Growers of greenhouse cucumbers walk their rows to look for disease and to read the climate. It takes hours, so it is done too seldom. An integrator of greenhouse controls wants a white service robot to make the round: a friendly upright figure with a head and fixed arms, on a wheeled base. It carries four cameras and sensors for wind, light, humidity and temperature, and sends everything to the control room by 5G. The integrator maps each grower's site, and services the robot there without a hoist.

The aisles are smooth concrete between plant gutters that can't be moved. There is no room for turning loops, so the robot must move toward a row without turning first, and turn round on the spot. The air is warm and humid, roofs drip, and staff use hoses nearby. Visitors share the aisles and will push the figure. An emergency stop must halt the wheels but leave the data link running.

The maker builds special machines in small batches. It can't keep hardened tooling busy, and two fitters do all the assembly.

| Item | Target or limit |
|---|---|
| Yearly volume | 20 |
| Mass | at most 45 kg |
| Clear width, turning included | 500 mm up to 200 mm above the floor, 700 mm higher up |
| Height | at most 1,400 mm |
| Camera height | 0.8 to 1.2 m |
| Speed, any direction | at least 0.8 m/s |
| Ramp, to climb and to hold | 5 degrees |
| Stop on the level after power is cut | within 0.6 m |
| Running time | 5 h at 100 W mean, 24 V supply |
| Recharge | within 8 h |
| Push on the head, any side | 60 N, stays upright |
| Push on a hand; blow on the stop button | 100 N; 250 N, no damage |
| Air temperature reading | within 0.5 K |

## Design

**A tall figure on a small footprint**

The gutters leave 500 mm at floor level, while the cameras look from about a metre up. Stability therefore governs the layout. I take 43 kg as the design mass, 3 kg of it ballast. On the ramp it pulls back with 43 × 9.81 × sin 5° = 37 N. Accelerating at 0.5 m/s² adds 21.5 N, and rolling resistance at 3% of the weight adds 12.7 N: 71 N in all. A 60 N push on the brow, 1,073 mm up, overturns with 64 N m.

**Three driven wheels, not two or four**

Two driven wheels with castors must turn before they can approach a row, so they are out. Omni wheels move the base any way. Four of them, 170 mm from the centre, would put the tipping edge 120 mm out, against 85 mm for three. But four need springs to stay on real concrete, and the motors don't fit: their 32 mm brakes end 12 mm from the centre, and at right angles they would need about 15 mm. Three wheels always touch the floor, and their motors fit.

The base disc is 432 mm across, which leaves 34 mm a side for steering, or 23 mm past a switch knob. The wheels stand as far out as the drum allows, with 4 mm between the rollers and the nearest part of the door. A wheel still lifts at 422 N × 85 / 1,073 = 33 N on the brow. Three aluminium skids between the wheels, 12 mm off the floor, catch the lurch at about 6 degrees. More clearance would let it lean further; less would touch the foot of the ramp, which the leading skid clears by about 1 mm.

**What each wheel must push**

Moving crosswise is the worst case: the front wheel takes two thirds of 71 N, and 47 N × 0.076 m = 3.6 N m. The bought gearmotor gives 3.8 N m rated and 8 N m peak, at 120 rpm through 25:1. The 152 mm wheel then runs at 0.95 m/s, which is the crosswise speed; along the aisle it is 1.1 m/s.

The wheel's outer rollers stand 52.5 mm beyond the front bearing, and the bearings are 10 mm apart. With the robot on two wheels, 211 N × 62.5 / 10 = 1.3 kN reaches the front 6002, which is rated at about 2.8 kN static.

Spring-applied brakes of 0.1 N m give 2.5 N m, or 33 N, at each wheel. That makes 57 N along the aisle, and 49 N across it if the base is not to turn. Both hold the ramp's 37 N.

**Weight low, wheels within reach**

The floor plate is 5 mm stainless steel, about 4.6 kg at 45 mm above the floor. Aluminium would save 3 kg exactly where weight helps. A stainless steel disc, 180 mm across and 15 mm thick, is screwed up under the plate's middle as 3 kg of ballast. Without it the figure would withstand a push of about 50 N, not 54 N. Milled aluminium brackets carry the gearmotors. The battery lies on a folded aluminium tray above them and slides out at the rear.

A rolled drum would hide all this behind one large sheet. Instead, eighteen flat 1.2 mm stainless panels form six doors of three, each held by four screws to fixed uprights. The panels are laser-cut and need no forming tool. The floor plate's wheel slots run out to the rim, and a sill leaves with the door, so a wheel comes out sideways. Printed nylon boxes keep wheel spray off the electrics.

**A gap that sees**

A lidar on top of the figure would miss low obstacles, and one inside the drum would need a window all round. It sits in an open gap 100 mm high, scanning about 240 mm above the floor. Three 14 mm stainless posts, with three thin ones at the rim, carry the figure over it. The computer, in the same gap, hides the rear view, so four time-of-flight sensors under the skirt look outward and down.

**Skins for twenty robots a year**

Hand-laid laminate takes more labour than two fitters have, and injection moulds would stand idle. Torso and head are rotomoulded in white HDPE, 4 mm thick, in two-part moulds; openings are routed afterwards. HDPE takes up no water and lets the 5G antennas work from inside. A face recess would lock the head's mould, so it is a separate nylon bezel. The torso's mould can't fill the thin ledge round the feet, which is a separate ABS plate. Arms, hatch and caps are nylon printed from powder. The skirt pan is ABS sheet drawn over a plug.

The torso alone carries the head. A slotted aluminium column inside holds router and plugs and touches neither shell.

**Air before it is warmed**

Electronics in the head would spoil a temperature reading. A small fan draws air through four mouth ports and a chin tube into a trap that drains through the same tube. The probe stands over that tube, upstream of the climate board and fan.

**Power and stopping**

A 24 V, 25 Ah pack holds 600 Wh. The converter cuts out with a tenth left: 540 Wh / 100 W = 5.4 h. Three motors at 7 A peak ask 21 A, behind a 25 A fuse. Two relays in series feed them, and each contact of the stop button breaks one relay's coil. One contact also drops the brakes. The computer keeps its own feed. A separate switch opens the brakes, so that the robot can be wheeled by hand. Crossed signal leads on the power board could hold the brakes open too, so their four plugs have 3, 5, 6 and 7 poles, and each fits only its own socket.

Six leads leave the base through a sealed deck gland. Three of them, and two from the computer, climb to five couplers on the column. The leads above them are long enough for the figure to lift clear while still plugged in.

**Building and opening it**

Drives, ballast, boards, tray and uprights go on the floor plate, then the equipped deck, the body plate with its column, the battery, the doors and the skirt. Head and arms are screwed to the torso, and the whole figure is lowered over the column and held by four screws. In service, a door opens onto a wheel, the fuses or the battery. The motor drivers are the awkward job: figure, skirt pan, deck and battery tray must come off first. No hoist is needed: floor plate, ballast, battery, gearmotors and wheels weigh about 19 kg of the 43 kg, which leaves under 25 kg for two people to lift off in parts.

**Check against the brief**

- Mass: 43 kg reckoned against 45 kg, ballast included; to be weighed.
- Width: met. The switch knob sweeps 454 mm of 500 mm low down, and the skirt's feet sweep 584 mm of 700 mm above.
- Height: met, 1,184 mm against 1,400 mm, or 1,034 mm with the shorter torso named below. Cameras: met, within 0.8 to 1.2 m, at about 0.96 and 1.02 m, or then 0.81 and 0.87 m.
- Speed: met, 0.95 m/s against 0.8 m/s in the slowest direction. Ramp: the motors give 3.8 N m against 3.6, and the brakes hold 49 N against 37. But crosswise the front wheel needs a grip of 47.3 N / 140.6 N = 0.34, backing up the ramp unloads the rear wheels, which need about 41 N / 108 N = 0.38, and a skid clears the ramp's foot by only 1 mm; to be tested in the wet.
- Stop: 43 kg against 57 N from 1.1 m/s takes 0.46 m of the 0.6 m, plus the brakes' delay; to be tested. Down the ramp it takes about 1.3 m, too far among visitors: the controller must hold it to 0.8 m/s there, for about 0.7 m.
- Running time: met with a new pack, 5.4 h; once the pack has lost about 7% of its capacity, it falls below 5 h. So it needs a larger pack: 30 Ah would bear a loss of 23%, but its room, its mass and a stronger charger with its fuse are still to be worked out. Recharge as drawn, switched off: 25 Ah / 4 A = 6.3 h of the 8 h, plus the final taper; to be tested.
- Push on the head: missed. A wheel lifts at about 33 N. On the skids I estimate 50 N in the worst direction without the ballast, and 50 N × 43 / 40 = 54 N with it. The narrow base is the cause. The controller is held to 1.5 m/s², and lifting needs about 3 m/s². So that it doesn't fall on a visitor, the torso must be 150 mm shorter, with the eyes at 0.81 m: 50 N × 1,073 / 923 × 43 / 40 = 62 N. How column, router, arms and leads fit into it is still to be worked out: the router's antennas end 650 mm up, and the neck would come down to 625 mm. As the 50 N is an estimate and the gain only just enough, a steady push is still to be tested, and so is a sudden one, which swings it onto the skids.
- Hand: 100 N forward acts 212 mm from the arm's two bosses. About 8.5 of these 21 N m twist the arm round the bosses' axes, which are 21 mm apart; with half of the push, one boss takes about 450 N. The torso wall then sees 450 / (14 × 4) = 8 N/mm², a third of HDPE's yield. The rest rocks the arm and pulls its screws against the wall; to be tested with the base held, as 100 N overcomes the brakes. Stop button: if a strip of the 4 mm deck only 200 mm wide took the blow at mid-span, 250 N × 412 mm / 4 = 26 N m would give about 55 N/mm² beside the button's hole, which the aluminium bears; the button itself is to be tested. But in the gap, 0.2 m above the floor, nobody strikes it in time, so the need for an emergency stop is missed: it must move up to the head's crown, where a standing person reaches it, facing up and inside the wheels' triangle, as 250 N from the side would tip the robot. The 250 N must be tried there too, and so must the wind sensor beside it. Still to be worked out are the button's fixing in the 4 mm wall, its exact place, and the way of its lead, for which the column has no free coupler.
- Temperature: I estimate an error of 0.2 to 0.3 K; to be tested, as is resistance to drips and hoses. Computer, converter and lidar stand in the open gap with no rated protection from water, so a sealed lidar, and sealed units or a cover for the other two, must be chosen first.

Other weak spots: the 18 mm rollers dislike steps above 2 mm. The rear hatch has only two screws, so its gasket is squeezed less midway between them; if it leaks under the hose, it must have two more.

The model that follows doesn't have the changes to figure, stop button, battery and water protection yet, and all four hold up its release.

design.py (build123d, millimetres) builds the pieces and their assembly, and ends with product, the parts list, where each made piece names the folder of its shop programs. Its other words: bodies: what moves as one, the first standing still; joins: how the copies of a body hold; joints: a tree, each at 0 in the pose drawn; holds_by: the pair that keeps a setting, or hand, or load; couples: gears, screws, belts and cables; rolls: how it runs on the floor; cables: drawn only; order: each copy with the way it comes from, and how far; show: about six seconds of the product at work; along: threaded on before the wire is fixed; yearly: how many are made in a year; spec: the ratings, loads, sizes and flows of such a product; drives: what moves each axis; unit: two parts of one bought reducer or screw. Part 1 of 4:

FILE: design.py
"""Greenhouse inspection robot: a moulded figure with four cameras and climate sensors on a round base with three omni wheels.

The face looks along +y, and the robot's left is -x.
"""

import math
from functools import cache

from build123d import *


UP = (Align.CENTER, Align.CENTER, Align.MIN)
DOWN = (Align.CENTER, Align.CENTER, Align.MAX)
PITCH = {3: 0.5, 4: 0.7, 5: 0.8, 6: 1, 8: 1.25}  # ISO coarse threads
CLEAR = {3: 3.4, 4: 4.5, 5: 5.5, 6: 6.6}  # ISO 273 medium clearance holes
SINK = 2.24  # ISO 10642 head, in thread diameters
HEADED_INSERT, INSERT_HEAD_T = {4: (5.6, 8.2, 7.1), 5: (6.4, 9.5, 7.9)}, 1  # heat-set inserts: hole, length, head; their knurls, 0.7 wider than the hole, are left off
TAPPING_PILOT = 2.3  # for 2.9 thread-forming screws
LEAD_IN, RUN_OUT = 0.5, 2  # chamfer of what is pushed in; plain shank between a cut thread and its shoulder
EDGE_BREAK = 0.4  # chamfer on the plates' rims, which a hand meets
CENTRE = [(0, 0)]


def grid(wide, deep, x=0, y=0):
    return [(x + i * wide / 2, y + j * deep / 2) for j in (-1, 1) for i in (-1, 1)]


def polar(radius, angle):
    return radius * math.cos(math.radians(angle)), radius * math.sin(math.radians(angle))


def spots(frames, points):
    """Where points of each frame lie in plan."""
    return [tuple((frame * Pos(*point)).position)[:2] for frame in frames for point in points]


# Drum
DISC_D = 432
FLOOR_Z, FLOOR_T = 42, 5
DECK_Z, DECK_T = 181, 4
FLOOR_TOP, DECK_TOP = FLOOR_Z + FLOOR_T, DECK_Z + DECK_T
DRUM_H = DECK_Z - FLOOR_TOP
FACETS = 18
FACET = 360 / FACETS
PANEL_R, PANEL_T, PANEL_GAP = 210.5, 1.2, 0.4
FACET_W = 2 * PANEL_R * math.tan(math.radians(FACET / 2))
PANEL_HOLES = grid(FACET_W - 2 * 6, DRUM_H - 2 * 10)
PANELS = [Rot(0, 0, FACET * (k + 0.5)) * Plane.YZ.offset(PANEL_R).location * Pos(0, FLOOR_TOP + DRUM_H / 2) for k in range(FACETS)]
UPRIGHT_R, UPRIGHT_W, UPRIGHT_BACK = 206, 22, 6
UPRIGHT_THREAD, PANEL_THREAD = 12, 6
DOOR_PANELS, DOOR_PLAY = 3, 0.5  # three panels on two stiles are a door, which four screws hold to the uprights
UPRIGHT_ANGLES, STILE_ANGLES = [FACET * k for k in range(0, FACETS, DOOR_PANELS)], [FACET * k for k in range(FACETS) if k % DOOR_PANELS]
UPRIGHT_SPOTS = [polar(UPRIGHT_R, angle) for angle in UPRIGHT_ANGLES]
STILE_H = DRUM_H - 2 * DOOR_PLAY
SWITCH_AT, SWITCH_DEEP, SWITCH_TRAVEL, KNOB_STEM, KNOB_D, KNOB_RISE = (0, -8), 33, 4, 6, 12, 15
SWITCH_PANELS = {"Main switch": 0, "Brake switch": 12}  # the brake switch, low in the rear door, is pulled out to wheel the robot by hand
PLAIN_PANELS = [k for k in range(FACETS) if k not in SWITCH_PANELS.values()]
SWITCH, BRAKE_SWITCH = (PANELS[k] * Pos(*SWITCH_AT, PANEL_T) for k in SWITCH_PANELS.values())
SKID_R, SKID_D, SKID_H, SKID_ROUND, SKID_BORE, SKID_GRIP = 202, 24, 30, 5, 11, 14  # one between each two wheels ends a lurch at 6 degrees
SKID_SPOTS = [polar(SKID_R, 30 + 120 * k) for k in range(3)]
DRAIN_D, DRAIN_SPOTS = 6, [polar(200, 120 * k + angle) for k in range(3) for angle in (13, 47)]  # what seeps in at the seams runs out again
BALLAST_D, BALLAST_T, BALLAST_BORE, BALLAST_GRIP, BALLAST_RELIEF = 180, 15, 12, 10, 8  # 3 kg under the middle of the floor plate
BALLAST_SPOTS = [polar(75, 90 + 120 * k) for k in range(3)]

# Wheel drives, drawn for the front wheel
WHEEL_D, WHEEL_Y = 152, 170
AXLE_Z = WHEEL_D / 2
DRIVE_NAMES = ("front", "left", "right")
DRIVES = [Rot(0, 0, 120 * k) for k in range(3)]
ROLLERS, ROLLER_R, ROLLER_L, ROLLER_PIN, ROW_OFFSET, ROW_T = 15, 67, 16, 4, 10, 6
WHEEL_WEB = 2 * ROW_OFFSET + ROW_T
WHEEL_BORE, WHEEL_PCD, WHEEL_BOLTS = 22, 48, 6
WHEEL_HOLES = [polar(WHEEL_PCD / 2, 360 / WHEEL_BOLTS * k) for k in range(WHEEL_BOLTS)]
WHEEL_SLOT, SLOT_Y, SLOT_CORNER, SLOT_MOUTH_ROUND, SILL_Y = 150, 147, 14, 1.5, 193  # open to the rim, so that a wheel comes out through its door
SILL_HOLES = [polar(UPRIGHT_R, 90 + side * FACET / 2) for side in (-1, 1)]
GEARBOX_Y, MOTOR_D, RATIO = 136, 52, 25
GEARBOX_L, STATOR_L, ENCODER_D, ENCODER_L, BRAKE_D, BRAKE_L = 48, 50, 44, 12, 32, 14
BRAKE_BACK = GEARBOX_L + STATOR_L + ENCODER_L + BRAKE_L / 2
PILOT_D, PILOT_H, MOTOR_THREAD = 28, 3, 10
MOTOR_HOLES = [polar(20, 45 + 90 * k) for k in range(4)]
JOURNAL_D, BEARING_D, BEARING_W, BEARING_SEATS = 15, 32, 9, (-13, -23)  # 6002-2RS
SEAL_D, SEAL_W = 24, 5
SHAFT_D, SHAFT_L = 12, 24  # 12 h7
KEY_W, KEY_L, KEY_SEAT, KEYWAY_TO = 4, 20, 2.5, 7.8  # DIN 6885 A 4 x 4 x 20
HUB_D, HUB_FLANGE, HUB_L = 60, 8, 25
END_WASHER_D, END_WASHER_T = 20, 5
LOCK_WASHER = (5.1, 9.2, 1.2)  # DIN 127 B, M5
SPIGOT_D = WHEEL_BORE - 0.04  # slides into the wheel's bore
HUB_Y = WHEEL_Y - WHEEL_WEB / 2 - HUB_FLANGE
SHOULDER = HUB_Y - GEARBOX_Y
OUTLET_X, OUTLET_UP, PHASE_BACK, ENCODER_BACK = 28, 14, 66, 103
AXLE = Plane((0, GEARBOX_Y, AXLE_Z), x_dir=(-1, 0, 0), z_dir=(0, 1, 0)).location
AXLES = [drive * AXLE for drive in DRIVES]
WHEELS = [axle * Pos(0, 0, WHEEL_Y - GEARBOX_Y) for axle in AXLES]
ROLLER_SEATS = [Rot(0, 0, 360 / ROLLERS * (k + shift) - 90) * Pos(ROLLER_R, 0, side * ROW_OFFSET) * Rot(90, 0, 0) for side, shift in ((1, 0), (-1, 0.5)) for k in range(ROLLERS)]
BRACKET_W, BRACKET_T, BRACKET_H = 100, 8, 67
FOOT_L, FOOT_H, FOOT_GAP, FOOT_CORNER = 32, 14, 56, 2
BRACKET_BOLTS = grid(78, 16, y=-FOOT_L / 2)
BRACKET_DOWELS = [(x, BRACKET_T / 2) for x in (-39, 39)]
BRACKET_TOPS = [(x, BRACKET_T / 2) for x in (-36, 36)]
DOWEL_D, DOWEL_L, DOWEL_DEEP, TOP_THREAD = 4, 12, 8, 10
DOWEL_PRESS, DOWEL_SLIP = 3.98, 4.1  # reamed: an m6 pin is 0.02 to 0.03 tight in the bracket, and free in the floor
BRACKETS = [drive * Pos(0, GEARBOX_Y, FLOOR_TOP) for drive in DRIVES]
BOX_R, BOX_WALL, BOX_BORE = 80, 2, 54  # a box over each wheel keeps its spray from the electrics
BOX_HOLES = [(-40, 0), (40, 0)]

# The battery slides out through the rear door, drawn by its strap
BATTERY, PAD_FITTED = (170, 230, 58), 2  # foam pads on its top and four sides take up the scatter of pack and bends
TRAY_Z, TRAY_T = FLOOR_TOP + BRACKET_H, 2
BATTERY_Z = TRAY_Z + TRAY_T
STRAP_SPAN, STRAP_RISE = BATTERY[1] + 2 * PAD_FITTED, BATTERY[2] + PAD_FITTED
TRAY_HALF, TRAY_REAR, TRAY_REACH, LUG = BATTERY[0] / 2 + PAD_FITTED - TRAY_T, 2 * TRAY_T - STRAP_SPAN / 2, 145.5, (96, 50)
TRAY_WINDOW, TRAY_WINDOW_X = (44, 150, 12), 42
LIP_H, LIP_L, LIP_Y = 16, 90, 55
KEEPER_Y, KEEPER_W, KEEPER_H, KEEPER_SLOT = 124, 46, 24, (31, 7)  # a slotted lip at the tray's front
TONGUE_W, TONGUE_L, TONGUE_Z, TONGUE_SLOPE, TONGUE_SHOULDER = 30, 20, 15, 10, 24  # the strap's sloping tongue wedges itself down in that slot
TAB_X, TAB_W, TAB_H, TAB_HOLE_Z = (-65, 65), 24, 22, -13  # two tabs hang from the tray's rear edge, and their screws face the door
STRAP_W, STRAP_T, STRAP_YOKE, PAD = 60, 1.5, (20, 40), (50, 180, 3)
STRAP_BACK, STRAP_HOLES = Plane.XZ.offset(STRAP_SPAN / 2), [(x, TAB_HOLE_Z) for x in TAB_X]
SIDE_PAD, SIDE_PAD_Z = (50, 9, 3), (9, 30)
SIDE_PADS = [*[Plane((side * (TRAY_HALF + TRAY_T), LIP_Y, SIDE_PAD_Z[0]), x_dir=(0, 1, 0), z_dir=(side, 0, 0)).location for side in (-1, 1)],
             *[Plane((0, side * STRAP_SPAN / 2, SIDE_PAD_Z[1]), x_dir=(1, 0, 0), z_dir=(0, side, 0)).location for side in (-1, 1)]]
CLINCH_HOLE = 5.4
BATTERY_OUTLET = (62, BATTERY[1] / 2 + 6, 34)

# Electrics of the base
SECTORS = [drive * Rot(0, 0, -60) for drive in DRIVES]
DRIVER, DRIVER_AT, DRIVER_FLANGE, DRIVER_PLUG_H = (42, 68, 18), (57, 56), 3, 25
DRIVER_HOLES = [(0, -30), (0, 30)]
DRIVER_PLUGS = {"phases": (-8, 14), "encoder": (-8, -19), "supply": (11, 6), "bus": (11, -12)}
DRIVERS = [drive * Pos(*DRIVER_AT, FLOOR_TOP) for drive in DRIVES]
BOARD_T, BOARD_HOLE, BOARD_CORNER, BOARD_R, STANDOFF_H, STANDOFF_STUD = 1.6, 3.2, 3, 150, 8, 5
POWER_BOARD, CONTROL_BOARD = (160, 70), (120, 60)
POWER_HOLES, CONTROL_HOLES = grid(130, 60), grid(110, 50)
POWER, CONTROL = (SECTORS[k] * Pos(0, BOARD_R, FLOOR_TOP + STANDOFF_H) for k in (0, 2))
STANDOFF_SPOTS = spots([POWER], POWER_HOLES) + spots([CONTROL], CONTROL_HOLES)
BATTERY_SOCKET, CHARGER_SOCKET = {"battery": (-22, 28, 0)}, {"charger": (-53, 28, 0)}
POWER_SOCKETS = {"switch": (48, 28, 0), "left": (-20, -28, 0), "front": (-4, -28, 0), "right": (12, -28, 0), "converter": (54, -28, 0)}
POWER_SIGNALS = {"stop": (-60, -10, 0), "gauge": (61, -10, 0), "reset": (61, -19, 0), "brake switch": (74, -14, 90)}
BRAKE_SOCKETS = {f"{name} brake": (24.5 + 9 * k, -28, 0) for k, name in enumerate(DRIVE_NAMES)}
POWER_LINK, CONTROL_LINK = {"link": (-45, -28, 0)}, {"link": (-36, -21, 0)}
CONTROL_SIGNALS = {"right": (-14, -21, 0), "front": (1, -21, 0), "left": (42, -21, 0), "computer": (-14, 21, 0)}
FLOOR_SOCKET = {"floor": (-42, 21, 0)}
BATTERY_PLUG, POWER_PLUG, CHARGER_PLUG = (15.8, 8.3, 24), (10.2, 5.2, 20), (11.8, 8.5, 16.5)  # XT60, XT30 and JST VH, mated
BRAKE_PLUG, SIGNAL_PLUG, LINK_PLUG = ((2.5 * poles + 2.4, 5.8, 10) for poles in (2, 4, 10))  # JST XH, mated
RESET_PLUG, GAUGE_PLUG, RELEASE_PLUG, STOP_PLUG = ((2.5 * poles + 2.4, 5.8, 10) for poles in (3, 5, 6, 7))  # no two alike, as crossed leads could hold the brakes open
SENSOR_CONNECTOR = (9.9, 4.5, 8)  # JST PH, 4 poles, mated: it takes no XH plug

# Deck and gap
GAP = 100
PLATE_Z, PLATE_T = DECK_TOP + GAP, 4
PLATE_TOP = PLATE_Z + PLATE_T
POST_D, POST_THREAD = 14, 16
POST_SPOTS = [(-60, 105), (60, 105), (38, -33)]
HANDLE_X, HANDLE_SPAN, HANDLE_D, HANDLE_H, HANDLE_BEND = 178, 96, 8, 36, 12
HANDLES, HANDLE_HOLES = [Pos(side * HANDLE_X, 0, DECK_TOP) for side in (-1, 1)], [(0, side * HANDLE_SPAN / 2) for side in (-1, 1)]
LEG_L, LEG_FLATS, LEG_THREAD, LEG_SPOTS = 50, 8, 12, [(-135, 125), (135, 125), (-100, -160), (100, -160)]  # the deck stands on these when it is lifted off
DECK_DRIVER_HOLE = 10  # in the body plate, over each deck screw
RIM_POST_D, RIM_THREAD = 6, 8
RIM_ANGLES = (4, 176, 260)
RIM_SPOTS = [polar(UPRIGHT_R, angle) for angle in RIM_ANGLES]
COMPUTER, COMPUTER_AT, COMPUTER_HOLES = (160, 112, 80), (8, -106), grid(100, 100)  # VESA 100
COMPUTER_PORTS = {"supply": (-20, 20), "lidar": (40, 20), "can": (14, 20), "router": (-30, 48), "hub": (4, 48), "climate": (36, 48)}
CONVERTER, CONVERTER_AT, CONVERTER_HOLES = (56, 44, 78), (-35, 15), [(-16, 0), (16, 0)]
CONVERTER_PORTS = {"input": (1, -10, 22), "router": (1, 10, 52), "computer": (-1, -10, 12), "lidar": (-1, 10, 12)}
LIDAR, LIDAR_AT, LIDAR_HOLES, SCANNER_H = (54, 54, 36), (0, 184), grid(34, 34), 44
PORT_PROUD, LIDAR_PLUG_Y, LIDAR_PLUG_Z = 8, -10, 16
STOP_AT, STOP_HOLE, STOP_TRAVEL, STOP_DEEP = (-120, -58), 22.3, 5, 47  # IEC 60947 22 mm hole
STOP_D, STOP_THREAD, STOP_COLLAR, STOP_COLLAR_H, STOP_HEAD, STOP_HEAD_H, STOP_RISE = 22, 13, 29.5, 11, 40, 19, 39
STOP_PANEL, STOP_NUT, STOP_NUT_H, STOP_BLOCK_W, STOP_BLOCK_L, STOP_SCREW = 2, 29, 6, 10, 38, 5.5  # as sold, its nut set for a 2 mm panel
STOP = Pos(*STOP_AT, DECK_TOP) * Rot(0, 0, 30)
BUTTON_HEAD, BUTTON_RAISE, BUTTON_TRAVEL = 2, 0.3, 2.5  # flush panel push buttons
GROMMET_HOLE, GROMMET_BORE = 35, 28
DECK_LOOM, PLATE_LOOM = (150, 55), (92, 40)
LOOM_R, DECK_LEADS = 9, {"gauge": 4, "reset": 4, "charger": 5, "converter": 5, "can": 4, "floor": 4}  # each has a tight hole in the deck's gland
FAN, FAN_AT = (60, 15, 50, 4.3), (-72, 20)  # side, depth, hole pitch, hole
FAN_HOLES = grid(FAN[2], FAN[2])
GRILLE_SLOT, GRILLE_PITCH, GRILLE, INLET_AT = 5, 9, (34, 50, 56, 50, 34), (0, 90)

# Four floor sensors look out and down from under the skirt, and see drains and obstacles all round
SENSOR, SENSOR_HOLES, SENSOR_PLUG, SENSOR_R, SENSOR_DIP = (40, 22, 14), [(-15, 0), (15, 0)], 6, 200, 40
MOUNT, MOUNT_LIP, MOUNT_HOLES, MOUNT_THREAD, SENSOR_THREAD = 24, 2, [(-15, -8), (-15, 8)], 9, 7
MOUNTS = [Rot(0, 0, 45 + 90 * k) * Pos(SENSOR_R, 0, PLATE_Z) for k in range(4)]
MOUNT_FACE = Plane((0, 0, -MOUNT_LIP), x_dir=(0, 1, 0), z_dir=Vector(1, 0, 0).rotate(Axis.Y, SENSOR_DIP)).location * Pos(0, -MOUNT / 2)
SENSORS = [mount * MOUNT_FACE for mount in MOUNTS]
LEAD_CLIP, LEAD_CLIP_D, LEAD_CLIP_R = (10, 12, 1.2), 4.2, 175
LEAD_CLIPS = [Rot(0, 0, 90 * k) * Pos(LEAD_CLIP_R, 0, PLATE_Z) * Rot(180, 0, 0) for k in (1, 2, 3)]

# Skirt
BODY_Y, FEET_X, FEET_Y = 15, 143, 151
SKIRT_R, SKIRT_NOTCH, SKIRT_BLEND = 73, 168, 24
PAN_H, PAN_T, PAN_WALL, PAN_DRAFT, PAN_RADIUS, PAN_INSET = 27, 2.3, 2.4, 4, 6, 0.5
SOLE_Z, SOLE_T, SOLE_RADIUS = PLATE_TOP + PAN_H, 6, 3
HATCHWAY_D = 250
PAN_HOLES, PAN_WASHER_T = grid(220, 220), 1.6
SKIRT_HOLES, SKIRT_WASHER_T = grid(344, 370), 2
SKIRT_SPOTS = spots([Pos(0, BODY_Y)], SKIRT_HOLES)
PLATE_W, GUIDE_HOLES = 462, grid(437, 60)  # the body plate's rim stands out at the skirt's sides, where four screw heads guide the pan
PLATE_EAR, PLATE_EAR_BLEND = 36, 12  # the body plate reaches under each foot
SPACER_D, SPACER_H, SPACER_BORE = 16, PAN_H - PAN_T, 6.6
DOWEL_END_D, DOWEL_END_L, DOWEL_END_HOLE = 10, 5, 10.2  # a spacer's two ends line up body plate, pan and sole plate
RIVET_NUT_HOLE, RIVET_NUT_HEAD, RIVET_NUT_SEAT = 7, (10, 1), 13

# Torso
WALL, MELT_RADIUS = 4, 1.2  # the melt rounds inside corners
TORSO_Z, NECK_Z, NECK_Y = SOLE_Z + SOLE_T, 775, 48
FOAM_T, FOAM_FITTED = 2.5, 1.6  # foam gaskets, squeezed 36%
STOP_WASHER, STOP_WASHER_HOLE = (6.4, 12, FOAM_FITTED), 12.4  # ISO 7089 M6: they lie in a gasket's holes and take the screws' load
FOAM_SEAT = Pos(0, 0, (FOAM_FITTED - FOAM_T) / 2)
TORSO_TOP = NECK_Z - FOAM_FITTED
LEAN = (NECK_Y - BODY_Y) / (NECK_Z - TORSO_Z)
TORSO_SIZES = [  # height, half width, half depth, fullness
    (275, 213, 162, 3.2), (318, 212, 162, 3.0), (355, 211, 167, 2.6), (392, 214, 175, 2.3), (435, 217, 181, 2.2), (480, 211, 178, 2.2),
    (530, 192, 165, 2.2), (590, 162, 143, 2.2), (660, 129, 116, 2.2), (715, 109, 99, 2.2), (775, 93, 86, 2.2), (800, 89, 83, 2.2)]
TORSO_ROWS = [(z, half, BODY_Y + LEAN * (z - TORSO_Z) - deep, BODY_Y + LEAN * (z - TORSO_Z) + deep, n, n) for z, half, deep, n in TORSO_SIZES]
FEET_R, FEET_Z, FEET_BLEND = 67, TORSO_Z - 3, 22
NECK_PCD, NECK_BORE, TORSO_BORE = 140, 60, 100
NECK_HOLES = [polar(NECK_PCD / 2, 45 + 90 * k) for k in range(4)]
REAR_Z, REAR_X, SOCKET_HOLE = 395, 54, 16.2
GAUGE_BEZEL, GAUGE_DEEP, RESET_DEEP = (51, 26, 2.5), 22, 33
WASHER_T, WASHER_SQUEEZE = 2, 0.3
WASHER = WASHER_T - WASHER_SQUEEZE

# Arms
SHOULDER_AT, HAND_AT = (86, 48, 748), (243, 86, 554)
ARM_ROWS = [  # along the arm, half thickness, rear, front, fullness
    (-25, 12, -20, 20, 2, 2), (30, 19, -28, 28, 2, 2), (95, 22, -30, 30, 2, 2), (150, 27, -33, 33, 2, 2), (200, 31, -35, 35, 2, 2),
    (230, 27, -31, 31, 2, 2), (247, 16, -19, 19, 2, 2), (253, 2, -2, 2, 2, 2)]
ARM_ROOM_ROWS = [  # the hollow inside
    (112, 18, -25, 25, 2, 2), (128, 21, -28, 28, 2, 2), (150, 24, -30, 30, 2, 2), (200, 28, -32, 32, 2, 2),
    (229, 24, -28, 28, 2, 2), (244, 13, -16, 16, 2, 2), (249, 2, -2, 2, 2, 2)]
ARM_DRAIN, ARM_DRAIN_AT, ARM_BOLTS, INSERT_L, FIT_GAP = 10, (108, 56, 686), ((51, 732), (54, 704)), 8, 0.15
ARM_RISE, ARM_BOSS_D, ARM_BOSS_L, ARM_BOSS_ROOT, ARM_BOSS_HOLE = 27, 14, 18, 8, 14.3  # the arms' bosses and screws rise toward the open neck, where the driver comes in
ARM_CLAMP, ARM_CLAMP_CORNER, ARM_CLAMP_UP, ARM_SCREW_BORE = (28, 68, 23), 4, 7, 16
ARM_SLEEVE, ARM_SLEEVE_HOLE = (5.3, 8, 5), 8.4  # it stands on the insert's head and takes the screw's tension
ARM_SCREW_SEAT = ARM_BOSS_L + ARM_SLEEVE[2]
ARM_CLAMP_SLOT = 1  # the clamp's lower seat is so much longer than wide, for the scatter of the bosses' distance
ARM_GASKET_T, ARM_GASKET_FITTED, ARM_GASKET_SLOT = 5, 4, (25, 15)  # rubber, squeezed 20%: it seals the holes and keeps the arm drawn to the wall
ARM_WAY = Vector(HAND_AT) - Vector(SHOULDER_AT)
ARM = Plane(SHOULDER_AT, x_dir=Vector(0, 1, 0).cross(ARM_WAY), z_dir=ARM_WAY)

# Frame inside the torso. The column touches neither shell, and the torso alone carries the head
COLUMN, COLUMN_L, COLUMN_Y, COLUMN_BORE, COLUMN_HOLES, COLUMN_THREAD = 40, 290, 8, 6.8, grid(30, 30), 14
GROOVE_MOUTH, GROOVE_LIP, GROOVE_W, GROOVE_DEEP, GROOVE_FLOOR = 8.2, 4.5, 20, 12.2, 10  # 40 series, slot 8
NECK_PLATE_D, NECK_PLATE_FLATS, NECK_PLATE_T, NECK_LOOM_D, NECK_LOOM_BORE, NECK_LOOM_Y = 160, 132, 5, 32, 25, 6
GASKET_D, GASKET_BORE = 168, 116
NECK_PLATE_Z = TORSO_TOP - WALL - NECK_PLATE_T
PLUG_PLATE, PLUG_PLATE_T, PLUG_PLATE_Y, COUPLER_Y, COUPLER_PITCH = (150, 80), 2, -18, -42, 30
COUPLER_SPOTS = {name: (COUPLER_PITCH * (k - 2), COUPLER_Y) for k, name in enumerate(("hub", "charger", "gauge", "reset", "climate"))}
COUPLER_THREAD, COUPLER_ABOVE, COUPLER_BELOW = 10, 24, 32
SHELF_SIZE, SHELF_T, SHELF_Z = (140, 170), 2, 485
SHELF_HOLES = [(0, -73), (0, 73)]
SHELF = Plane((0, COLUMN_Y + COLUMN / 2, SHELF_Z), x_dir=(-1, 0, 0), z_dir=(0, 1, 0)).location
ROUTER, ROUTER_HOLES, ANTENNA_X, ANTENNA_L = (130, 110, 36), grid(100, 80), (-51, -17, 17, 51), 110
ROUTER_PORTS = {"supply": -44, "lan": -16, "fan": 44}
CLIP_Z, CLIP_D, CLIP_T, CLIP_REACH = (435, 470), 16, 1.4, 16
CLIPS = [Plane((0, COLUMN_Y - COLUMN / 2, z), x_dir=(-1, 0, 0), z_dir=(0, -1, 0)).location for z in CLIP_Z]

# Head
HEAD_ROWS = [  # depth behind y = 0, half width, underside, crown, fullness below and above
    (-200, 172, 816, 1100, 2.6, 3), (-168, 182, 799, 1114, 2.6, 3), (-128, 189, 785, 1123, 2.4, 3), (-78, 193, 775, 1126, 2.2, 2.9), (-28, 191, 772, 1117, 2.15, 2.7),
    (22, 179, 780, 1097, 2.15, 2.5), (66, 153, 805, 1068, 2.2, 2.4), (108, 102, 860, 1016, 2.3, 2.3), (126, 54, 897, 979, 2.2, 2.2), (132, 5, 934, 942, 2, 2)]
FACE_Y, FACE_Z, FACE_TILT, FACE_RADIUS, NECK_BLEND = 123, 963, 18, 12, 14
FACE = Plane((0, FACE_Y, FACE_Z), x_dir=(1, 0, 0), z_dir=(0, *polar(1, 180 + FACE_TILT)))  # z points into the head
RECESS, RECESS_FLOOR, RECESS_DEEP, RECESS_CORNER = (288, 200), (280, 192), 22, 5
BEZEL, BEZEL_FLANGE, BEZEL_LIP, BEZEL_CORNER, BEZEL_PLAY, LEDGE, LEDGE_T = (293, 205), 6.5, 2.5, 8, 1, 12, 4
BEZEL_OPENING = (BEZEL[0] + 2 * BEZEL_PLAY, BEZEL[1] + 2 * BEZEL_PLAY, BEZEL_CORNER + BEZEL_PLAY)
SKIM, SKIM_W = 1, 6  # the flange's seat is routed flat, deeper than the moulding strays
BEZEL_SEAT = (BEZEL_OPENING[0] + 2 * SKIM_W, BEZEL_OPENING[1] + 2 * SKIM_W, BEZEL_OPENING[2] + SKIM_W)
FACE_GASKET, FACE_GROOVE = (0.8, 4.2), (0.5, 4.5)  # inner and outer edge, from the opening
FACE_PANEL_T, FACE_PANEL_PLAY, EYE_LEAD_IN = 3, 1, 0.6  # the panel centres itself on the eyes' O-rings, and is then sealed in
BEZEL_DEEP = RECESS_DEEP + FACE_PANEL_T + LEDGE_T
# Eleven clamps are screwed down hard on the bezel's back, and press rubber pads against the wall. Their screws lean toward the rear hatch
CLAMP_W, CLAMP_T, CLAMP_HEEL, CLAMP_REACH, CLAMP_DEEP, CLAMP_LEAN, CLAMP_LAP = 12, 8, 16, 28, 40, 28, 7
CLAMP_CHEEK, CLAMP_PLAY = 2.5, 0.5
CLAMP_PAD, CLAMP_PAD_FITTED = (12, 8), 6.4  # squeezed 20%, about 60 N each; the gasket asks 240 N in all
TOE_X, TOE_Y = (size / 2 + CLAMP_LAP for size in BEZEL_OPENING[:2])
CLAMP_TOES = [(38, TOE_Y, 45), (110, TOE_Y, 45), (TOE_X, 58, 5), (TOE_X, -58, -38), (90, -TOE_Y, -65)]  # of the right side: x, y, heading
FACE_CLAMPS = [Pos(x, y) * Rot(0, 0, heading) for x, y, heading in [*CLAMP_TOES, (0, -TOE_Y, -90), *[(-x, y, 180 - heading) for x, y, heading in CLAMP_TOES]]]
CLAMP_SEAT = Pos(-CLAMP_REACH, 0, CLAMP_DEEP) * Rot(0, -CLAMP_LEAN, 0)
EYE_X, EYE_D, EYE_RING, EYE_HOLE, EYE_L, EYE_SCREWS = (-71, 71), 62, 67, 67.5, 30, [(0, -19), (0, 19)]
EYE_LAMPS, EYE_LAMP_RING, EYE_LAMP_Z = 10, (24, 39), 7
EYE_SEAL, EYE_GROOVE = (65, 1.5), (65.1, 2)  # O-ring, squeezed 20% in the panel
EYE_BAR, EYE_BAR_T, EYE_BAR_HOLES, EYE_LEAD_HOLE = (286, 56), 2, grid(274, 36), 14
EYE_BAR_DEEP = RECESS_DEEP + EYE_L
USB_HUB, USB_HUB_HOLES = (70, 44, 14), [(-28, 0), (28, 0)]
USB_PORTS = {"eye 1": (-24, -6), "eye 2": (24, -6), "ear 1": (-12, 12), "ear 2": (12, 12), "uplink": (0, -12)}
MOUTH_DOWN, MOUTH_PITCH, BROW_UP = 136, 33, 131
MOUTH_X = [MOUTH_PITCH * (k - 1.5) for k in range(4)]
PORT_SPOTS = [(x, -MOUTH_DOWN) for x in MOUTH_X] + [(0, BROW_UP)]
PORT_D, PORT_RIM, PORT_L, PORT_BORE, PORT_MOUTH, PORT_HOLE = 9, 1.2, 16, 3.1, 6, CLEAR[6]
PORT_KEY, PORT_KEY_DEEP = 3, 4.5  # hexagon socket
# The ports open into a trap, whose floor falls to a tube in the chin: spray runs out there, and air comes in even while drops shut the ports.
# Behind the trap's mesh lie the climate board and the fan
DUCT, DUCT_WALL, DUCT_END, DUCT_FRONT, DUCT_FAN_AT = (132, 30, 56), 2.5, 7, 10, 36
TRAP_DEEP, TRAP_FALL, TRAP_WINDOW, DUCT_MESH = 22, 3, (108, 10), (116, 18, 0.3)
CHIN_TUBE, CHIN_HOLE, CHIN_SOCKET_D, CHIN_SOCKET_L = (10, 14, 20), 13.5, 19, 7
CHIN_SEAT = Plane.XZ.offset(DUCT[1] / 2).location * Pos(0, TRAP_DEEP + 0.5 - CHIN_TUBE[0] / 2)
PROBE_D, PROBE_L, PROBE_THREAD, PROBE_FLATS, PROBE_HEAD = 6, 71, 8, 11, 6  # its tip stands over the tube, upstream of all that is warm
PROBE_SEAT = Plane((-DUCT[0] / 2, 6.5, 16), x_dir=(0, 1, 0), z_dir=(-1, 0, 0)).location
DUCT_HOLES = [(-62, 0), (62, 0)]
AIR_FAN, AIR_FAN_HOLES, AIR_FAN_PILOT = (25, 10, 20, 2.8), [(-10, -10), (10, 10)], 1.7
AIR_FAN_SEAT = Plane((DUCT[0] / 2, 0, DUCT_FAN_AT), x_dir=(0, 1, 0), z_dir=(1, 0, 0)).location
DUCT_SEAT = FACE.location * Pos(0, -MOUTH_DOWN, WALL + WASHER)
CLIMATE = DUCT_SEAT * Pos(0, 0, DUCT[2] + BOARD_T) * Rot(180, 0, 0)
CLIMATE_SIGNALS = {"probe": (-47, -8, 0), "wind": (-27, -8, 0), "bus": (-7, -8, 0), "fan": (33, -8, 0)}
CLIMATE_BUS = ("wind", "bus")  # these two share plug and pin-out; probe and fan each have a plug of their own
BREATHER_D, BREATHER_L, BREATHER_THREAD = 14, 16, 12
HATCH_Y, HATCH_Z, HATCH_OPENING, HATCH_T, HATCH_SPIGOT = -108, 938, (164, 124, 56), 3, 12
HATCH = Plane((0, HATCH_Y, HATCH_Z), x_dir=(1, 0, 0), z_dir=(0, -1, 0))
HATCH_PAD, HATCH_HOLES, HATCH_INSERT_HOLE = 3, [(-92, 0), (92, 0)], 4
HATCH_GASKET, HATCH_GROOVE = (0.8, 4.2), (0.5, 4.5)  # inner and outer edge, from the opening
HATCH_FOAM_T, HATCH_FOAM_FITTED = 5, 3.1  # soft sponge (ASTM D1056 2D1), squeezed 38% at the screws: it follows hatch and wall as they bow between them
HATCH_RIB = 3  # a cross of ribs carries the two screws' pull to the top and bottom of the gasket
SIDE_Y, SIDE_Z, SIDE_CAP, SIDE_T, SIDE_HOLE, SIDE_X = 48, 930, (84, 98), 1.4, 25, 174
SNAP_T, SNAP_L, SNAP_BARB, SNAP_RAMP, SNAP_ARC, SNAP_BARBS = 1.2, 9, 0.4, 1.2, 20, 3
EAR_Y, EAR_Z, EAR_D, EAR_L, EAR_STEM, EAR_STEM_L, EAR_HOLE = 22, 1022, 25, 30, 16, 20, 16.2
EAR_FLUTES, EAR_GRIP = 24, (11, 19)  # the ribbed focusing ring
VENT_Z, VENT_HOLE = 824, 16
MAST_Y, MAST_Z, MAST_BOSS_D, MAST_BLEND, MAST_BORE = 4, 1128, 70, 5, 20
MAST_HOLES = [polar(25, 90 + 120 * k) for k in range(3)]
MAST_D, MAST_BASE, MAST_SLOT, MAST_CAP = 75, 10, 16, 28
MAST_STEM, MAST_PILLARS, TRANSDUCER_D, TRANSDUCER_R = 15, 4, 14, 20
MAST_DRIVER_HOLE, DIFFUSER_D = 11, 16


# Shapes that several pieces share


def fair(rows, count):
    """That many rows at even steps on a smooth curve through the given ones."""
    steps = [math.dist(a[:4], b[:4]) ** 0.75 for a, b in zip(rows, rows[1:])]
    rates = [[(v - u) / h for u, v in zip(a, b)] for a, b, h in zip(rows, rows[1:], steps)]
    slopes = [rates[0], *([(p * k + q * h) / (h + k) for p, q in zip(a, b)] for a, b, h, k in zip(rates, rates[1:], steps, steps[1:])), rates[-1]]
    out = []
    for i in range(count):
        s, k = i * sum(steps) / (count - 1), 0
        while k < len(steps) - 1 and s > steps[k]:
            s, k = s - steps[k], k + 1
        t, h = s / steps[k], steps[k]
        out.append([(1 + 2 * t) * (1 - t) ** 2 * a + t * (1 - t) ** 2 * h * p + t * t * (3 - 2 * t) * b + t * t * (t - 1) * h * q
            for a, b, p, q in zip(rows[k], rows[k + 1], slopes[k], slopes[k + 1])])
    return out


def oval(z, half, y0, y1, below, above, around):
    """Points round one row: fullness 2 is an ellipse, 3 a well-filled oval."""
    points = []
    for k in range(around):
        c, s = polar(1, 360 * k / around - 90)
        n = above if s > 0 else below
        r = (abs(c) ** n + abs(s) ** n) ** (1 / n)
        points.append(Vector(half * c / r, (y0 + y1) / 2 + (y1 - y0) / 2 * s / r, z))
    return points


def closed(points):
    return Wire([Edge.make_spline(points, periodic=True, parameters=list(range(len(points) + 1)))])


def lofted(rows, inset=0, count=20, around=32):
    """The loft along z through the rows, or the surface that lies inset inside it."""
    rings, wires = [oval(*row, around) for row in fair(rows, count)], []
    for i, ring in enumerate(rings):
        before, after = rings[max(i - 1, 0)], rings[min(i + 1, count - 1)]
        points = [p - (ring[(k + 1) % around] - ring[k - 1]).cross(after[k] - before[k]).normalized() * inset for k, p in enumerate(ring)]
        if i in (0, count - 1):
            points = [Vector(p.X, p.Y, sum(q.Z for q in points) / around) for p in points]
        wires.append(closed(points))
    return Solid.make_loft(wires)


@cache
def belly(inset=0):
    return lofted(TORSO_ROWS, inset)


@cache
def skull(inset=0):
    return Plane.XZ.location * lofted(HEAD_ROWS, inset)


def seat(body, start, way):
    """The frame on the skin where a line from start meets it, with z pointing out and x level."""
    point, normal = min(body.faces().sort_by(SortBy.AREA)[-1].find_intersection_points(Axis(start, way)), key=lambda hit: (hit[0] - Vector(start)).length)
    return Plane(point, x_dir=Vector(0, 0, 1).cross(normal), z_dir=normal).location


SOCKET, GAUGE_SEAT, BUTTON = (seat(belly(), (x, -300, REAR_Z), (0, 1, 0)) for x in (-REAR_X, 0, REAR_X))
ARM_SEATS = [Plane(seat(belly(), (side * 300, y, z), (-side, 0, 0)).position, z_dir=Vector(-side, 0, 0).rotate(Axis.Y, side * ARM_RISE)).location
             for side in (1, -1) for y, z in ARM_BOLTS]  # z points in and up
ARM_CLAMP_SEATS = [seat(belly(), (side * 300, *[(a + b) / 2 for a, b in zip(*ARM_BOLTS)]), (-side, 0, 0)) * Pos(0, ARM_CLAMP_UP) for side in (1, -1)]
ARM_GASKETS = [at * Pos(0, 0, -WALL - ARM_GASKET_FITTED / 2) * Rot(0, turn, 0) * Pos(0, 0, -ARM_GASKET_T / 2) for at, turn in zip(ARM_CLAMP_SEATS, (0, 180))]
SIDES = [seat(skull(), (side * 300, SIDE_Y, SIDE_Z), (-side, 0, 0)) for side in (-1, 1)]
EARS = [seat(skull(), (side * 300, EAR_Y, EAR_Z), (-side, 0, 0)) for side in (-1, 1)]
CHIN = DUCT_SEAT * CHIN_SEAT
VENT = seat(skull(), (0, -300, VENT_Z), (0, 1, 0))
FLIP = Rot(180, 0, 0)


def tapped(size, depth):
    """A blind thread at the current locations, drilled three pitches deeper."""
    Hole(size / 2, depth)
    Hole((size - PITCH[size]) / 2, depth + 3 * PITCH[size])


def insert_hole(size):
    """The seat of a headed insert at the current locations; its head lies flush."""
    hole, length, head = HEADED_INSERT[size]
    CounterBoreHole(hole / 2, head / 2, INSERT_HEAD_T, length + 2)


def rod(d, low, high, mode=Mode.ADD):
    """A cylinder on z between two heights."""
    with Locations((0, 0, low)):
        Cylinder(d / 2, high - low, align=UP, mode=mode)


def rim_edges(plate):
    """The outline of a flat plate, on both its faces."""
    return [edge for face in plate.faces().filter_by(Plane.XY) for edge in face.outer_wire().edges()]


def ring(bore, d, thick):
    with BuildPart() as part:
        with BuildSketch():
            Circle(d / 2)
            Circle(bore / 2, mode=Mode.SUBTRACT)
        extrude(amount=thick)
    return part.part


def case(size, corner, edge, holes=(), thread=0, deep=0):
    """The housing of a bought unit, standing on z = 0, with tapped holes underneath."""
    with BuildPart() as part:
        with BuildSketch():
            RectangleRounded(*size[:2], corner)
        extrude(amount=size[2])
        fillet(part.edges().group_by(Axis.Z)[-1], edge)
        if holes:
            with Locations(*[Pos(*hole) * FLIP for hole in holes]):
                Hole(thread / 2, deep)
    return part.part


def skirt_outline(inset):
    with BuildSketch() as outline:
        Rectangle(2 * FEET_X, 2 * (SKIRT_NOTCH - inset))
        with Locations((-FEET_X, 0), (FEET_X, 0)):
            SlotCenterToCenter(2 * FEET_Y, 2 * (SKIRT_R - inset), rotation=90)
        fillet([v for v in outline.vertices() if abs(v.X) < FEET_X - SKIRT_R / 2], SKIRT_BLEND + inset)
    return outline.sketch


def band(opening, inner, outer):
    """A band round an opening."""
    wide, tall, corner = opening
    with BuildSketch() as sketch:
        RectangleRounded(wide + 2 * outer, tall + 2 * outer, corner + outer)
        RectangleRounded(wide + 2 * inner, tall + 2 * inner, corner + inner, mode=Mode.SUBTRACT)
    return sketch.sketch


def pan_form(inset=0, floor=0):
    """The outside of the skirt pan, or with the thickness of wall and floor its inside."""
    with BuildPart() as form:
        with BuildSketch(Plane.XY.offset(PAN_H)):
            add(skirt_outline(PAN_INSET + inset))
        extrude(amount=floor - PAN_H, taper=PAN_DRAFT)
        fillet(form.edges().group_by(Axis.Z)[0], PAN_RADIUS - inset)
    return form.part


@cache
def torso_form(inset=0):
    """The closed outside of the torso, or with inset its inside."""
    with BuildPart() as feet:  # a sill joins the front and rear foot, so that the mould parts at the sides
        with BuildSketch():
            SlotCenterToCenter(2 * FEET_Y, 2 * (FEET_R - inset), rotation=90)
            split(bisect_by=Plane.YZ)
        revolve(axis=Axis.Y)
    with BuildPart() as form:
        add(belly(inset))
        with Locations(*[Pos(x, BODY_Y, FEET_Z) * Rot(0, 90, 0) for x in (-FEET_X, FEET_X)]):
            add(feet.part)
        split(bisect_by=Plane.XY.offset(FEET_Z - 6))
        flank = form.faces().sort_by(SortBy.AREA)[-1]
        fillet([e for e in flank.edges() if FEET_Z < e.bounding_box().max.Z < FEET_Z + 2 * FEET_R], FEET_BLEND + inset)
        split(bisect_by=Plane.XY.offset(TORSO_Z + inset))
        split(bisect_by=Plane.XY.offset(TORSO_TOP - inset), keep=Keep.BOTTOM)
        if inset:
            fillet(form.faces().filter_by(Plane.XY).sort_by(Axis.Z)[0].edges(), MELT_RADIUS)
    return form.part


@cache
def head_form(inset=0):
    """The closed outside of the head, or with inset its inside."""
    _, half, deep, n = next(row for row in TORSO_SIZES if row[0] == NECK_Z)
    neck = Face(closed(oval(NECK_Z - 30, half - inset, NECK_Y - deep + inset, NECK_Y + deep - inset, n, n, 32)))
    with BuildPart() as form:
        add(skull(inset))
        split(bisect_by=FACE.offset(inset))
        fillet(form.faces().filter_by(GeomType.PLANE).sort_by(SortBy.AREA)[-1].edges(), FACE_RADIUS - inset)
        split(bisect_by=HATCH.offset(-inset), keep=Keep.BOTTOM)
        extrude(neck, amount=90, dir=(0, 0, 1))
        fillet([e for e in form.edges(Select.NEW) if e.bounding_box().size.X > 20], NECK_BLEND + inset)
        with Locations((0, MAST_Y, MAST_Z + 20)):
            Cylinder(MAST_BOSS_D / 2 - inset, 90, align=DOWN)
        fillet([e for e in form.edges(Select.NEW) if e.bounding_box().size.X > 20], MAST_BLEND + inset)
        split(bisect_by=Plane.XY.offset(NECK_Z + inset))
        split(bisect_by=Plane.XY.offset(MAST_Z - inset), keep=Keep.BOTTOM)
    return form.part


# Made pieces of the base


def floor_blank():
    with BuildSketch() as blank:
        Circle(DISC_D / 2)
        with Locations(*[drive * Pos(0, SLOT_Y + WHEEL_SLOT / 2) for drive in DRIVES]):
            RectangleRounded(WHEEL_SLOT, WHEEL_SLOT, SLOT_CORNER, mode=Mode.SUBTRACT)
        fillet([v for v in blank.vertices() if math.hypot(v.X, v.Y) > SILL_Y], SLOT_MOUTH_ROUND)
        with Locations(*spots(BRACKETS, BRACKET_BOLTS)):
            Circle(CLEAR[6] / 2, mode=Mode.SUBTRACT)
        with Locations(*DRAIN_SPOTS):
            Circle(DRAIN_D / 2, mode=Mode.SUBTRACT)
    return blank.sketch


def make_floor_plate():
    with BuildPart() as plate:
        extrude(floor_blank(), amount=FLOOR_T)
        chamfer(rim_edges(plate), EDGE_BREAK)
        with Locations(*[Pos(*spot) * FLIP for spot in DRAIN_SPOTS]):
            CounterSinkHole(DRAIN_D / 2, DRAIN_D / 2 + EDGE_BREAK, counter_sink_angle=90)
        with Locations(*[Pos(*spot) * FLIP for spot in UPRIGHT_SPOTS]):
            CounterSinkHole(CLEAR[4] / 2, SINK * 4 / 2, counter_sink_angle=90)
        with Locations(*spots(BRACKETS, BRACKET_DOWELS)):
            Hole(DOWEL_SLIP / 2)
        with Locations(*spots(DRIVERS, DRIVER_HOLES)):
            Hole(4 / 2)
        with Locations(*STANDOFF_SPOTS):
            Hole(3 / 2)
        with Locations(*SKID_SPOTS, *BALLAST_SPOTS):
            Hole(6 / 2)
    return plate.part


def sill_blank():
    """The piece of the floor plate's rim that comes away with a wheel's door."""
    with BuildSketch() as blank:
        Circle(DISC_D / 2)
        with Locations((0, SILL_Y)):
            Rectangle(WHEEL_SLOT - 2 * DOOR_PLAY, WHEEL_SLOT, align=(Align.CENTER, Align.MIN), mode=Mode.INTERSECT)
    return blank.sketch


def make_door_sill():
    with BuildPart() as sill:
        extrude(sill_blank(), amount=FLOOR_T)
        with Locations(*[Pos(*spot) * FLIP for spot in SILL_HOLES]):
            CounterSinkHole(CLEAR[4] / 2, SINK * 4 / 2, counter_sink_angle=90)
    return sill.part


def make_skid():
    """It seats on z = 0."""
    with BuildPart() as skid:
        rod(SKID_D, 0, SKID_H)
        fillet(skid.edges().group_by(Axis.Z)[-1], SKID_ROUND)
        with Locations((0, 0, SKID_H)):
            CounterBoreHole(CLEAR[6] / 2, SKID_BORE / 2, SKID_H - SKID_GRIP)
    return skid.part


def make_ballast_plate():
    """It hangs under z = 0."""
    with BuildPart() as ballast:
        rod(BALLAST_D, -BALLAST_T, 0)
        chamfer(rim_edges(ballast), EDGE_BREAK)
        with Locations(*[Pos(*spot, -BALLAST_T) * FLIP for spot in BALLAST_SPOTS]):
            CounterBoreHole(CLEAR[6] / 2, BALLAST_BORE / 2, BALLAST_T - BALLAST_GRIP)
        with Locations(*spots(DRIVERS, DRIVER_HOLES[:1])):  # room for the ends of the driver screws
            Hole(BALLAST_RELIEF / 2)
    return ballast.part


def deck_blank():
    with BuildSketch() as blank:
        Circle(DISC_D / 2)
        with Locations(STOP_AT):
            Circle(STOP_HOLE / 2, mode=Mode.SUBTRACT)
        with Locations(DECK_LOOM):
            Circle(GROMMET_HOLE / 2, mode=Mode.SUBTRACT)
        with Locations(*POST_SPOTS):
            Circle(CLEAR[6] / 2, mode=Mode.SUBTRACT)
        with Locations(*spots([Pos(*COMPUTER_AT)], COMPUTER_HOLES), *spots([Pos(*CONVERTER_AT)], CONVERTER_HOLES), *spots(HANDLES, HANDLE_HOLES)):
            Circle(CLEAR[4] / 2, mode=Mode.SUBTRACT)
    return blank.sketch


def make_deck():
    with BuildPart() as deck:
        extrude(deck_blank(), amount=DECK_T)
        chamfer(rim_edges(deck), EDGE_BREAK)
        with Locations(*[(*spot, DECK_T) for spot in UPRIGHT_SPOTS + LEG_SPOTS]):
            CounterSinkHole(CLEAR[4] / 2, SINK * 4 / 2, counter_sink_angle=90)
        with Locations(*[Pos(*spot) * FLIP for spot in RIM_SPOTS]):
            CounterSinkHole(CLEAR[3] / 2, SINK * 3 / 2, counter_sink_angle=90)
        with Locations(*spots([Pos(*LIDAR_AT)], LIDAR_HOLES)):
            Hole(CLEAR[3] / 2)
    return deck.part


def body_blank():
    with BuildSketch() as blank:
        rim = SlotOverall(PLATE_W, DISC_D).wire()
        for spot in SKIRT_SPOTS:
            SlotCenterPoint(Vector(spot) * 0.75, spot, PLATE_EAR)
        fillet([v for v in blank.vertices() if rim.distance_to(v) < 0.01 and min(abs(v.X), abs(v.Y)) > PLATE_EAR], PLATE_EAR_BLEND)
        with Locations(*SKIRT_SPOTS):
            Circle(DOWEL_END_HOLE / 2, mode=Mode.SUBTRACT)
        with Locations(PLATE_LOOM):
            Circle(GROMMET_HOLE / 2, mode=Mode.SUBTRACT)
        with Locations(*UPRIGHT_SPOTS):
            Circle(DECK_DRIVER_HOLE / 2, mode=Mode.SUBTRACT)
        with Locations(*POST_SPOTS):
            Circle(CLEAR[6] / 2, mode=Mode.SUBTRACT)
        with Locations(*spots([Pos(0, COLUMN_Y)], COLUMN_HOLES)):
            Circle(CLEAR[5] / 2, mode=Mode.SUBTRACT)
        for k, length in enumerate(GRILLE):  # the cooling air's inlet and outlet
            with Locations(*[(x, y + GRILLE_PITCH * (k - 2)) for x, y in (INLET_AT, FAN_AT)]):
                SlotOverall(length, GRILLE_SLOT, mode=Mode.SUBTRACT)
    return blank.sketch


def make_body_plate():
    with BuildPart() as plate:
        extrude(body_blank(), amount=PLATE_T)
        chamfer(rim_edges(plate), EDGE_BREAK)
        with Locations(*[(*spot, PLATE_T) for spot in RIM_SPOTS]):
            CounterSinkHole(CLEAR[3] / 2, SINK * 3 / 2, counter_sink_angle=90)
        with Locations(*[(*spot, PLATE_T) for spot in spots(MOUNTS, MOUNT_HOLES)]):
            CounterSinkHole(CLEAR[4] / 2, SINK * 4 / 2, counter_sink_angle=90)
        with Locations(*spots([Pos(*FAN_AT)], FAN_HOLES), *spots([Pos(0, BODY_Y)], PAN_HOLES + GUIDE_HOLES)):
            Hole(4 / 2)
    return plate.part


def mount_section():
    """Outward and up, from the mount's upper front edge."""
    foot = (MOUNT_FACE * Pos(0, -MOUNT / 2)).position
    return [(0, 0), (-MOUNT, 0), (-MOUNT, foot.Z), (foot.X, foot.Z), (0, -MOUNT_LIP)]


def make_sensor_mount():
    with BuildPart() as mount:
        with BuildSketch(Plane.XZ):
            Polygon(*mount_section(), align=None)
        extrude(amount=SENSOR[0] / 2, both=True)
        with Locations(*MOUNT_HOLES):
            tapped(4, MOUNT_THREAD)
        with Locations(MOUNT_FACE), Locations(*SENSOR_HOLES):
            tapped(3, SENSOR_THREAD)
    return mount.part


def upright_section():
    ridge = PANEL_R / math.cos(math.radians(FACET / 2)) - UPRIGHT_R
    eave = ridge - UPRIGHT_W / 2 * math.tan(math.radians(FACET / 2))
    return [(-UPRIGHT_BACK, -UPRIGHT_W / 2), (eave, -UPRIGHT_W / 2), (ridge, 0), (eave, UPRIGHT_W / 2), (-UPRIGHT_BACK, UPRIGHT_W / 2)]


def upright_panel_seats():
    """The screw holes of the two panels that meet on an upright."""
    return [Pos(-UPRIGHT_R, 0, -FLOOR_TOP) * PANELS[0 if x < 0 else -1] * Pos(x, y) for x, y in PANEL_HOLES]


def drum_bar(length, tapped_ends):
    with BuildPart() as bar:
        with BuildSketch():
            Polygon(*upright_section(), align=None)
        extrude(amount=length)
        with Locations(*tapped_ends):
            tapped(4, UPRIGHT_THREAD)
        with Locations(*upright_panel_seats()):
            tapped(3, PANEL_THREAD)
    return bar.part


def make_upright():
    return drum_bar(DRUM_H, [FLIP, Pos(0, 0, DRUM_H)])


def make_door_stile():
    return drum_bar(STILE_H, [FLIP])


def make_drum_panel():
    with BuildPart() as panel:
        with BuildSketch():
            RectangleRounded(FACET_W - PANEL_GAP, DRUM_H - PANEL_GAP, 1)
            with Locations(*PANEL_HOLES):
                Circle(CLEAR[3] / 2, mode=Mode.SUBTRACT)
        extrude(amount=PANEL_T)
    return panel.part

def make_switch_panel():
    with BuildPart() as panel:
        add(make_drum_panel())
        with Locations(SWITCH_AT):
            Hole(SOCKET_HOLE / 2)
    return panel.part


def make_motor_bracket():
    """The gearbox bears on y = 0, between the two feet."""
    web = Plane.XZ.shift_origin((0, 0, AXLE_Z - FLOOR_TOP))
    with BuildPart() as bracket:
        with Locations((0, BRACKET_T / 2, 0)):
            Box(BRACKET_W, BRACKET_T, BRACKET_H, align=UP)
        with BuildSketch(Plane.XZ) as feet:
            Rectangle(BRACKET_W, FOOT_H, align=(Align.CENTER, Align.MIN))
            Rectangle(FOOT_GAP, FOOT_H, align=(Align.CENTER, Align.MIN), mode=Mode.SUBTRACT)
            fillet([v for v in feet.vertices() if v.Y > 1 and abs(v.X) < BRACKET_W / 2 - 1], FOOT_CORNER)
        extrude(amount=FOOT_L)
        with Locations(web):
            Hole(PILOT_D / 2)
            CounterSinkHole(PILOT_D / 2, PILOT_D / 2 + LEAD_IN, BRACKET_T, 90)
            with Locations(*MOTOR_HOLES):
                Hole(CLEAR[5] / 2)
            with Locations(*BOX_HOLES):
                Hole(4 / 2)
        with Locations(*BRACKET_BOLTS):
            Hole(6 / 2)
        with Locations(*[Pos(*spot) * FLIP for spot in BRACKET_DOWELS]):
            Hole(DOWEL_PRESS / 2, DOWEL_DEEP + 1)
        with Locations(*[(*spot, BRACKET_H) for spot in BRACKET_TOPS]):
            tapped(4, TOP_THREAD)
    return bracket.part


def make_wheel_box():
    """It has its bracket's origin; the door closes its open side."""
    axle = AXLE_Z - FLOOR_TOP
    with BuildPart() as box:
        for r, start, mode in ((BOX_R + BOX_WALL, BRACKET_T + BOX_WALL, Mode.ADD), (BOX_R, BRACKET_T + 2 * BOX_WALL, Mode.SUBTRACT)):
            with BuildSketch(Plane.XZ.offset(-start)):
                SlotCenterToCenter(2 * axle, 2 * r, rotation=90)
            extrude(amount=GEARBOX_Y - PANEL_R, mode=mode)
        with Locations((0, BRACKET_T, 0)):  # this pad bears on the bracket
            Box(BRACKET_W, BOX_WALL, BRACKET_H - BOX_WALL, align=(Align.CENTER, Align.MIN, Align.MIN))
        with BuildSketch(Plane((0, -GEARBOX_Y, 0))):
            RegularPolygon(PANEL_R - DOOR_PLAY, FACETS, major_radius=False)
            with PolarLocations(UPRIGHT_R - UPRIGHT_BACK - DOOR_PLAY, FACETS):
                Rectangle(UPRIGHT_W, UPRIGHT_W + 2 * DOOR_PLAY, align=(Align.MIN, Align.CENTER), mode=Mode.SUBTRACT)
            with Locations(*[(x, y - UPRIGHT_BACK / 2 - DOOR_PLAY) for x, y in SILL_HOLES]):  # the stiles' way out
                Rectangle(UPRIGHT_W + 3, UPRIGHT_W, align=(Align.CENTER, Align.MIN), mode=Mode.SUBTRACT)
        extrude(amount=DRUM_H, mode=Mode.INTERSECT)
        with Locations(Plane.XZ.shift_origin((0, 0, axle))):
            Hole(BOX_BORE / 2, 2 * BRACKET_T)
            with Locations(*BOX_HOLES):
                Hole(CLEAR[4] / 2, 2 * BRACKET_T)
    return box.part


def make_wheel_hub():
    with BuildPart() as hub:
        rod(HUB_D, 0, HUB_FLANGE)
        rod(SPIGOT_D, HUB_FLANGE, HUB_L)
        Hole(SHAFT_D / 2)
        chamfer(hub.edges().filter_by(GeomType.CIRCLE).group_by(Axis.Z)[0] + hub.edges().filter_by(GeomType.CIRCLE).group_by(Axis.Z)[-1], LEAD_IN)
        Box(KEYWAY_TO, KEY_W, HUB_L, align=(Align.MIN, Align.CENTER, Align.MIN), mode=Mode.SUBTRACT)
        with Locations(*WHEEL_HOLES):
            Hole(5 / 2)
    return hub.part


def make_hub_washer():
    return ring(CLEAR[5], END_WASHER_D, END_WASHER_T)


def tray_blank():
    """The tray's floor, out to where the bends of its lips begin."""
    with BuildSketch() as blank:
        with Locations((0, (TRAY_REAR + TRAY_REACH) / 2)):
            RectangleRounded(2 * TRAY_HALF, TRAY_REACH - TRAY_REAR, 8)
        with Locations(*[drive * Pos(0, TRAY_REACH - LUG[1] / 2 - 10) for drive in DRIVES[1:]]):
            RectangleRounded(LUG[0], LUG[1] + 20, 6)
        with Locations((-TRAY_WINDOW_X, 0), (TRAY_WINDOW_X, 0)):
            RectangleRounded(*TRAY_WINDOW, mode=Mode.SUBTRACT)
        with Locations(*spots(BRACKETS, BRACKET_TOPS)):
            Circle(CLEAR[4] / 2, mode=Mode.SUBTRACT)
        with Locations((0, KEEPER_Y - TRAY_T)):
            Rectangle(KEEPER_W + 2 * TRAY_T, 2 * KEEPER_H, align=(Align.CENTER, Align.MIN), mode=Mode.SUBTRACT)
            with GridLocations(KEEPER_W + TRAY_T, 0, 2, 1):  # bend reliefs
                SlotCenterToCenter(TRAY_T, TRAY_T, rotation=90, mode=Mode.SUBTRACT)
    return blank.sketch


def tray_lip(wide, high):
    """A lip that is bent up from an edge on the y axis, toward +x."""
    t = TRAY_T
    with BuildPart() as lip:
        with BuildSketch(Plane.XZ):
            with Locations((0, 2 * t)):
                Circle(2 * t)
                Circle(t, mode=Mode.SUBTRACT)
            Rectangle(2 * t, 2 * t, align=Align.MIN, mode=Mode.INTERSECT)
            with Locations((t, 2 * t)):
                Rectangle(t, high - 2 * t, align=Align.MIN)
        extrude(amount=wide / 2, both=True)
    return lip.part


def make_battery_tray():
    side, keeper, tab = tray_lip(LIP_L, LIP_H), tray_lip(KEEPER_W, KEEPER_H), tray_lip(TAB_W, TAB_H)
    with BuildPart() as tray:
        extrude(tray_blank(), amount=TRAY_T)
        with Locations((0, LIP_Y)), PolarLocations(TRAY_HALF, 2):
            add(side)
        with Locations(Pos(0, KEEPER_Y - TRAY_T) * Rot(0, 0, 90)):
            add(keeper)
        with Locations((0, KEEPER_Y, TRAY_T + TONGUE_Z)):
            Box(KEEPER_SLOT[0], 4 * TRAY_T, KEEPER_SLOT[1], align=DOWN, mode=Mode.SUBTRACT)
        with Locations(*[Pos(x, TRAY_REAR, TRAY_T) * Rot(0, 0, -90) * FLIP for x in TAB_X]):
            add(tab)
        with Locations(Pos(0, 0, TRAY_T) * STRAP_BACK.location), Locations(*STRAP_HOLES):
            Hole(CLINCH_HOLE / 2, 2 * TRAY_T)
    return tray.part


def strap_yoke():
    """The strap's rear end: a bar to pull by, with an ear over each of the tray's tabs."""
    low, high = STRAP_YOKE
    with BuildSketch() as yoke:
        with Locations((0, -TAB_H)):
            Rectangle(2 * TAB_X[1] + TAB_W, high + TAB_H, align=(Align.CENTER, Align.MIN))
            Rectangle(2 * TAB_X[1] - TAB_W, low + TAB_H, align=(Align.CENTER, Align.MIN), mode=Mode.SUBTRACT)
        fillet(yoke.vertices(), 4)
        with Locations(*STRAP_HOLES):
            Circle(CLEAR[4] / 2, mode=Mode.SUBTRACT)
    return yoke.sketch


def tongue_top(y):
    return TONGUE_Z + (KEEPER_Y - y) * math.tan(math.radians(TONGUE_SLOPE))


def make_battery_strap():
    leg, t, yoke = STRAP_SPAN / 2, STRAP_T, strap_yoke()
    instep, heel = Vector(leg + t, tongue_top(leg + t)), Vector(leg, tongue_top(leg) - t / math.cos(math.radians(TONGUE_SLOPE)))
    tip = instep + Vector(polar(TONGUE_L, -TONGUE_SLOPE))
    inner, outer = ([Vector(side * (leg + more), STRAP_RISE + more) for side in (-1, 1)] for more in (0, t))
    with BuildPart() as strap:
        with BuildSketch(Plane.YZ) as section:
            Polygon((-leg, STRAP_YOKE[1]), *inner, heel, tip - Vector(polar(t, 90 - TONGUE_SLOPE)), tip, instep, *outer[::-1], (-leg - t, STRAP_YOKE[1]), align=None)
            for corners, radius in (([*inner, instep], t), ([*outer, heel], 2 * t)):
                fillet([v for v in section.vertices() if any((Vector(v.X, v.Y) - corner).length < 0.01 for corner in corners)], radius)
        extrude(amount=STRAP_W / 2, both=True)
        with Locations((0, leg, TONGUE_SHOULDER)), GridLocations(STRAP_W + TONGUE_W, 0, 2, 1):
            Box(STRAP_W, 3 * TONGUE_L, TONGUE_SHOULDER, align=DOWN, mode=Mode.SUBTRACT)
        fillet(strap.faces().sort_by(Axis.Y)[-1].edges().sort_by(SortBy.LENGTH)[:2], TONGUE_W / 5)
        extrude(STRAP_BACK * yoke, amount=t)
    return strap.part
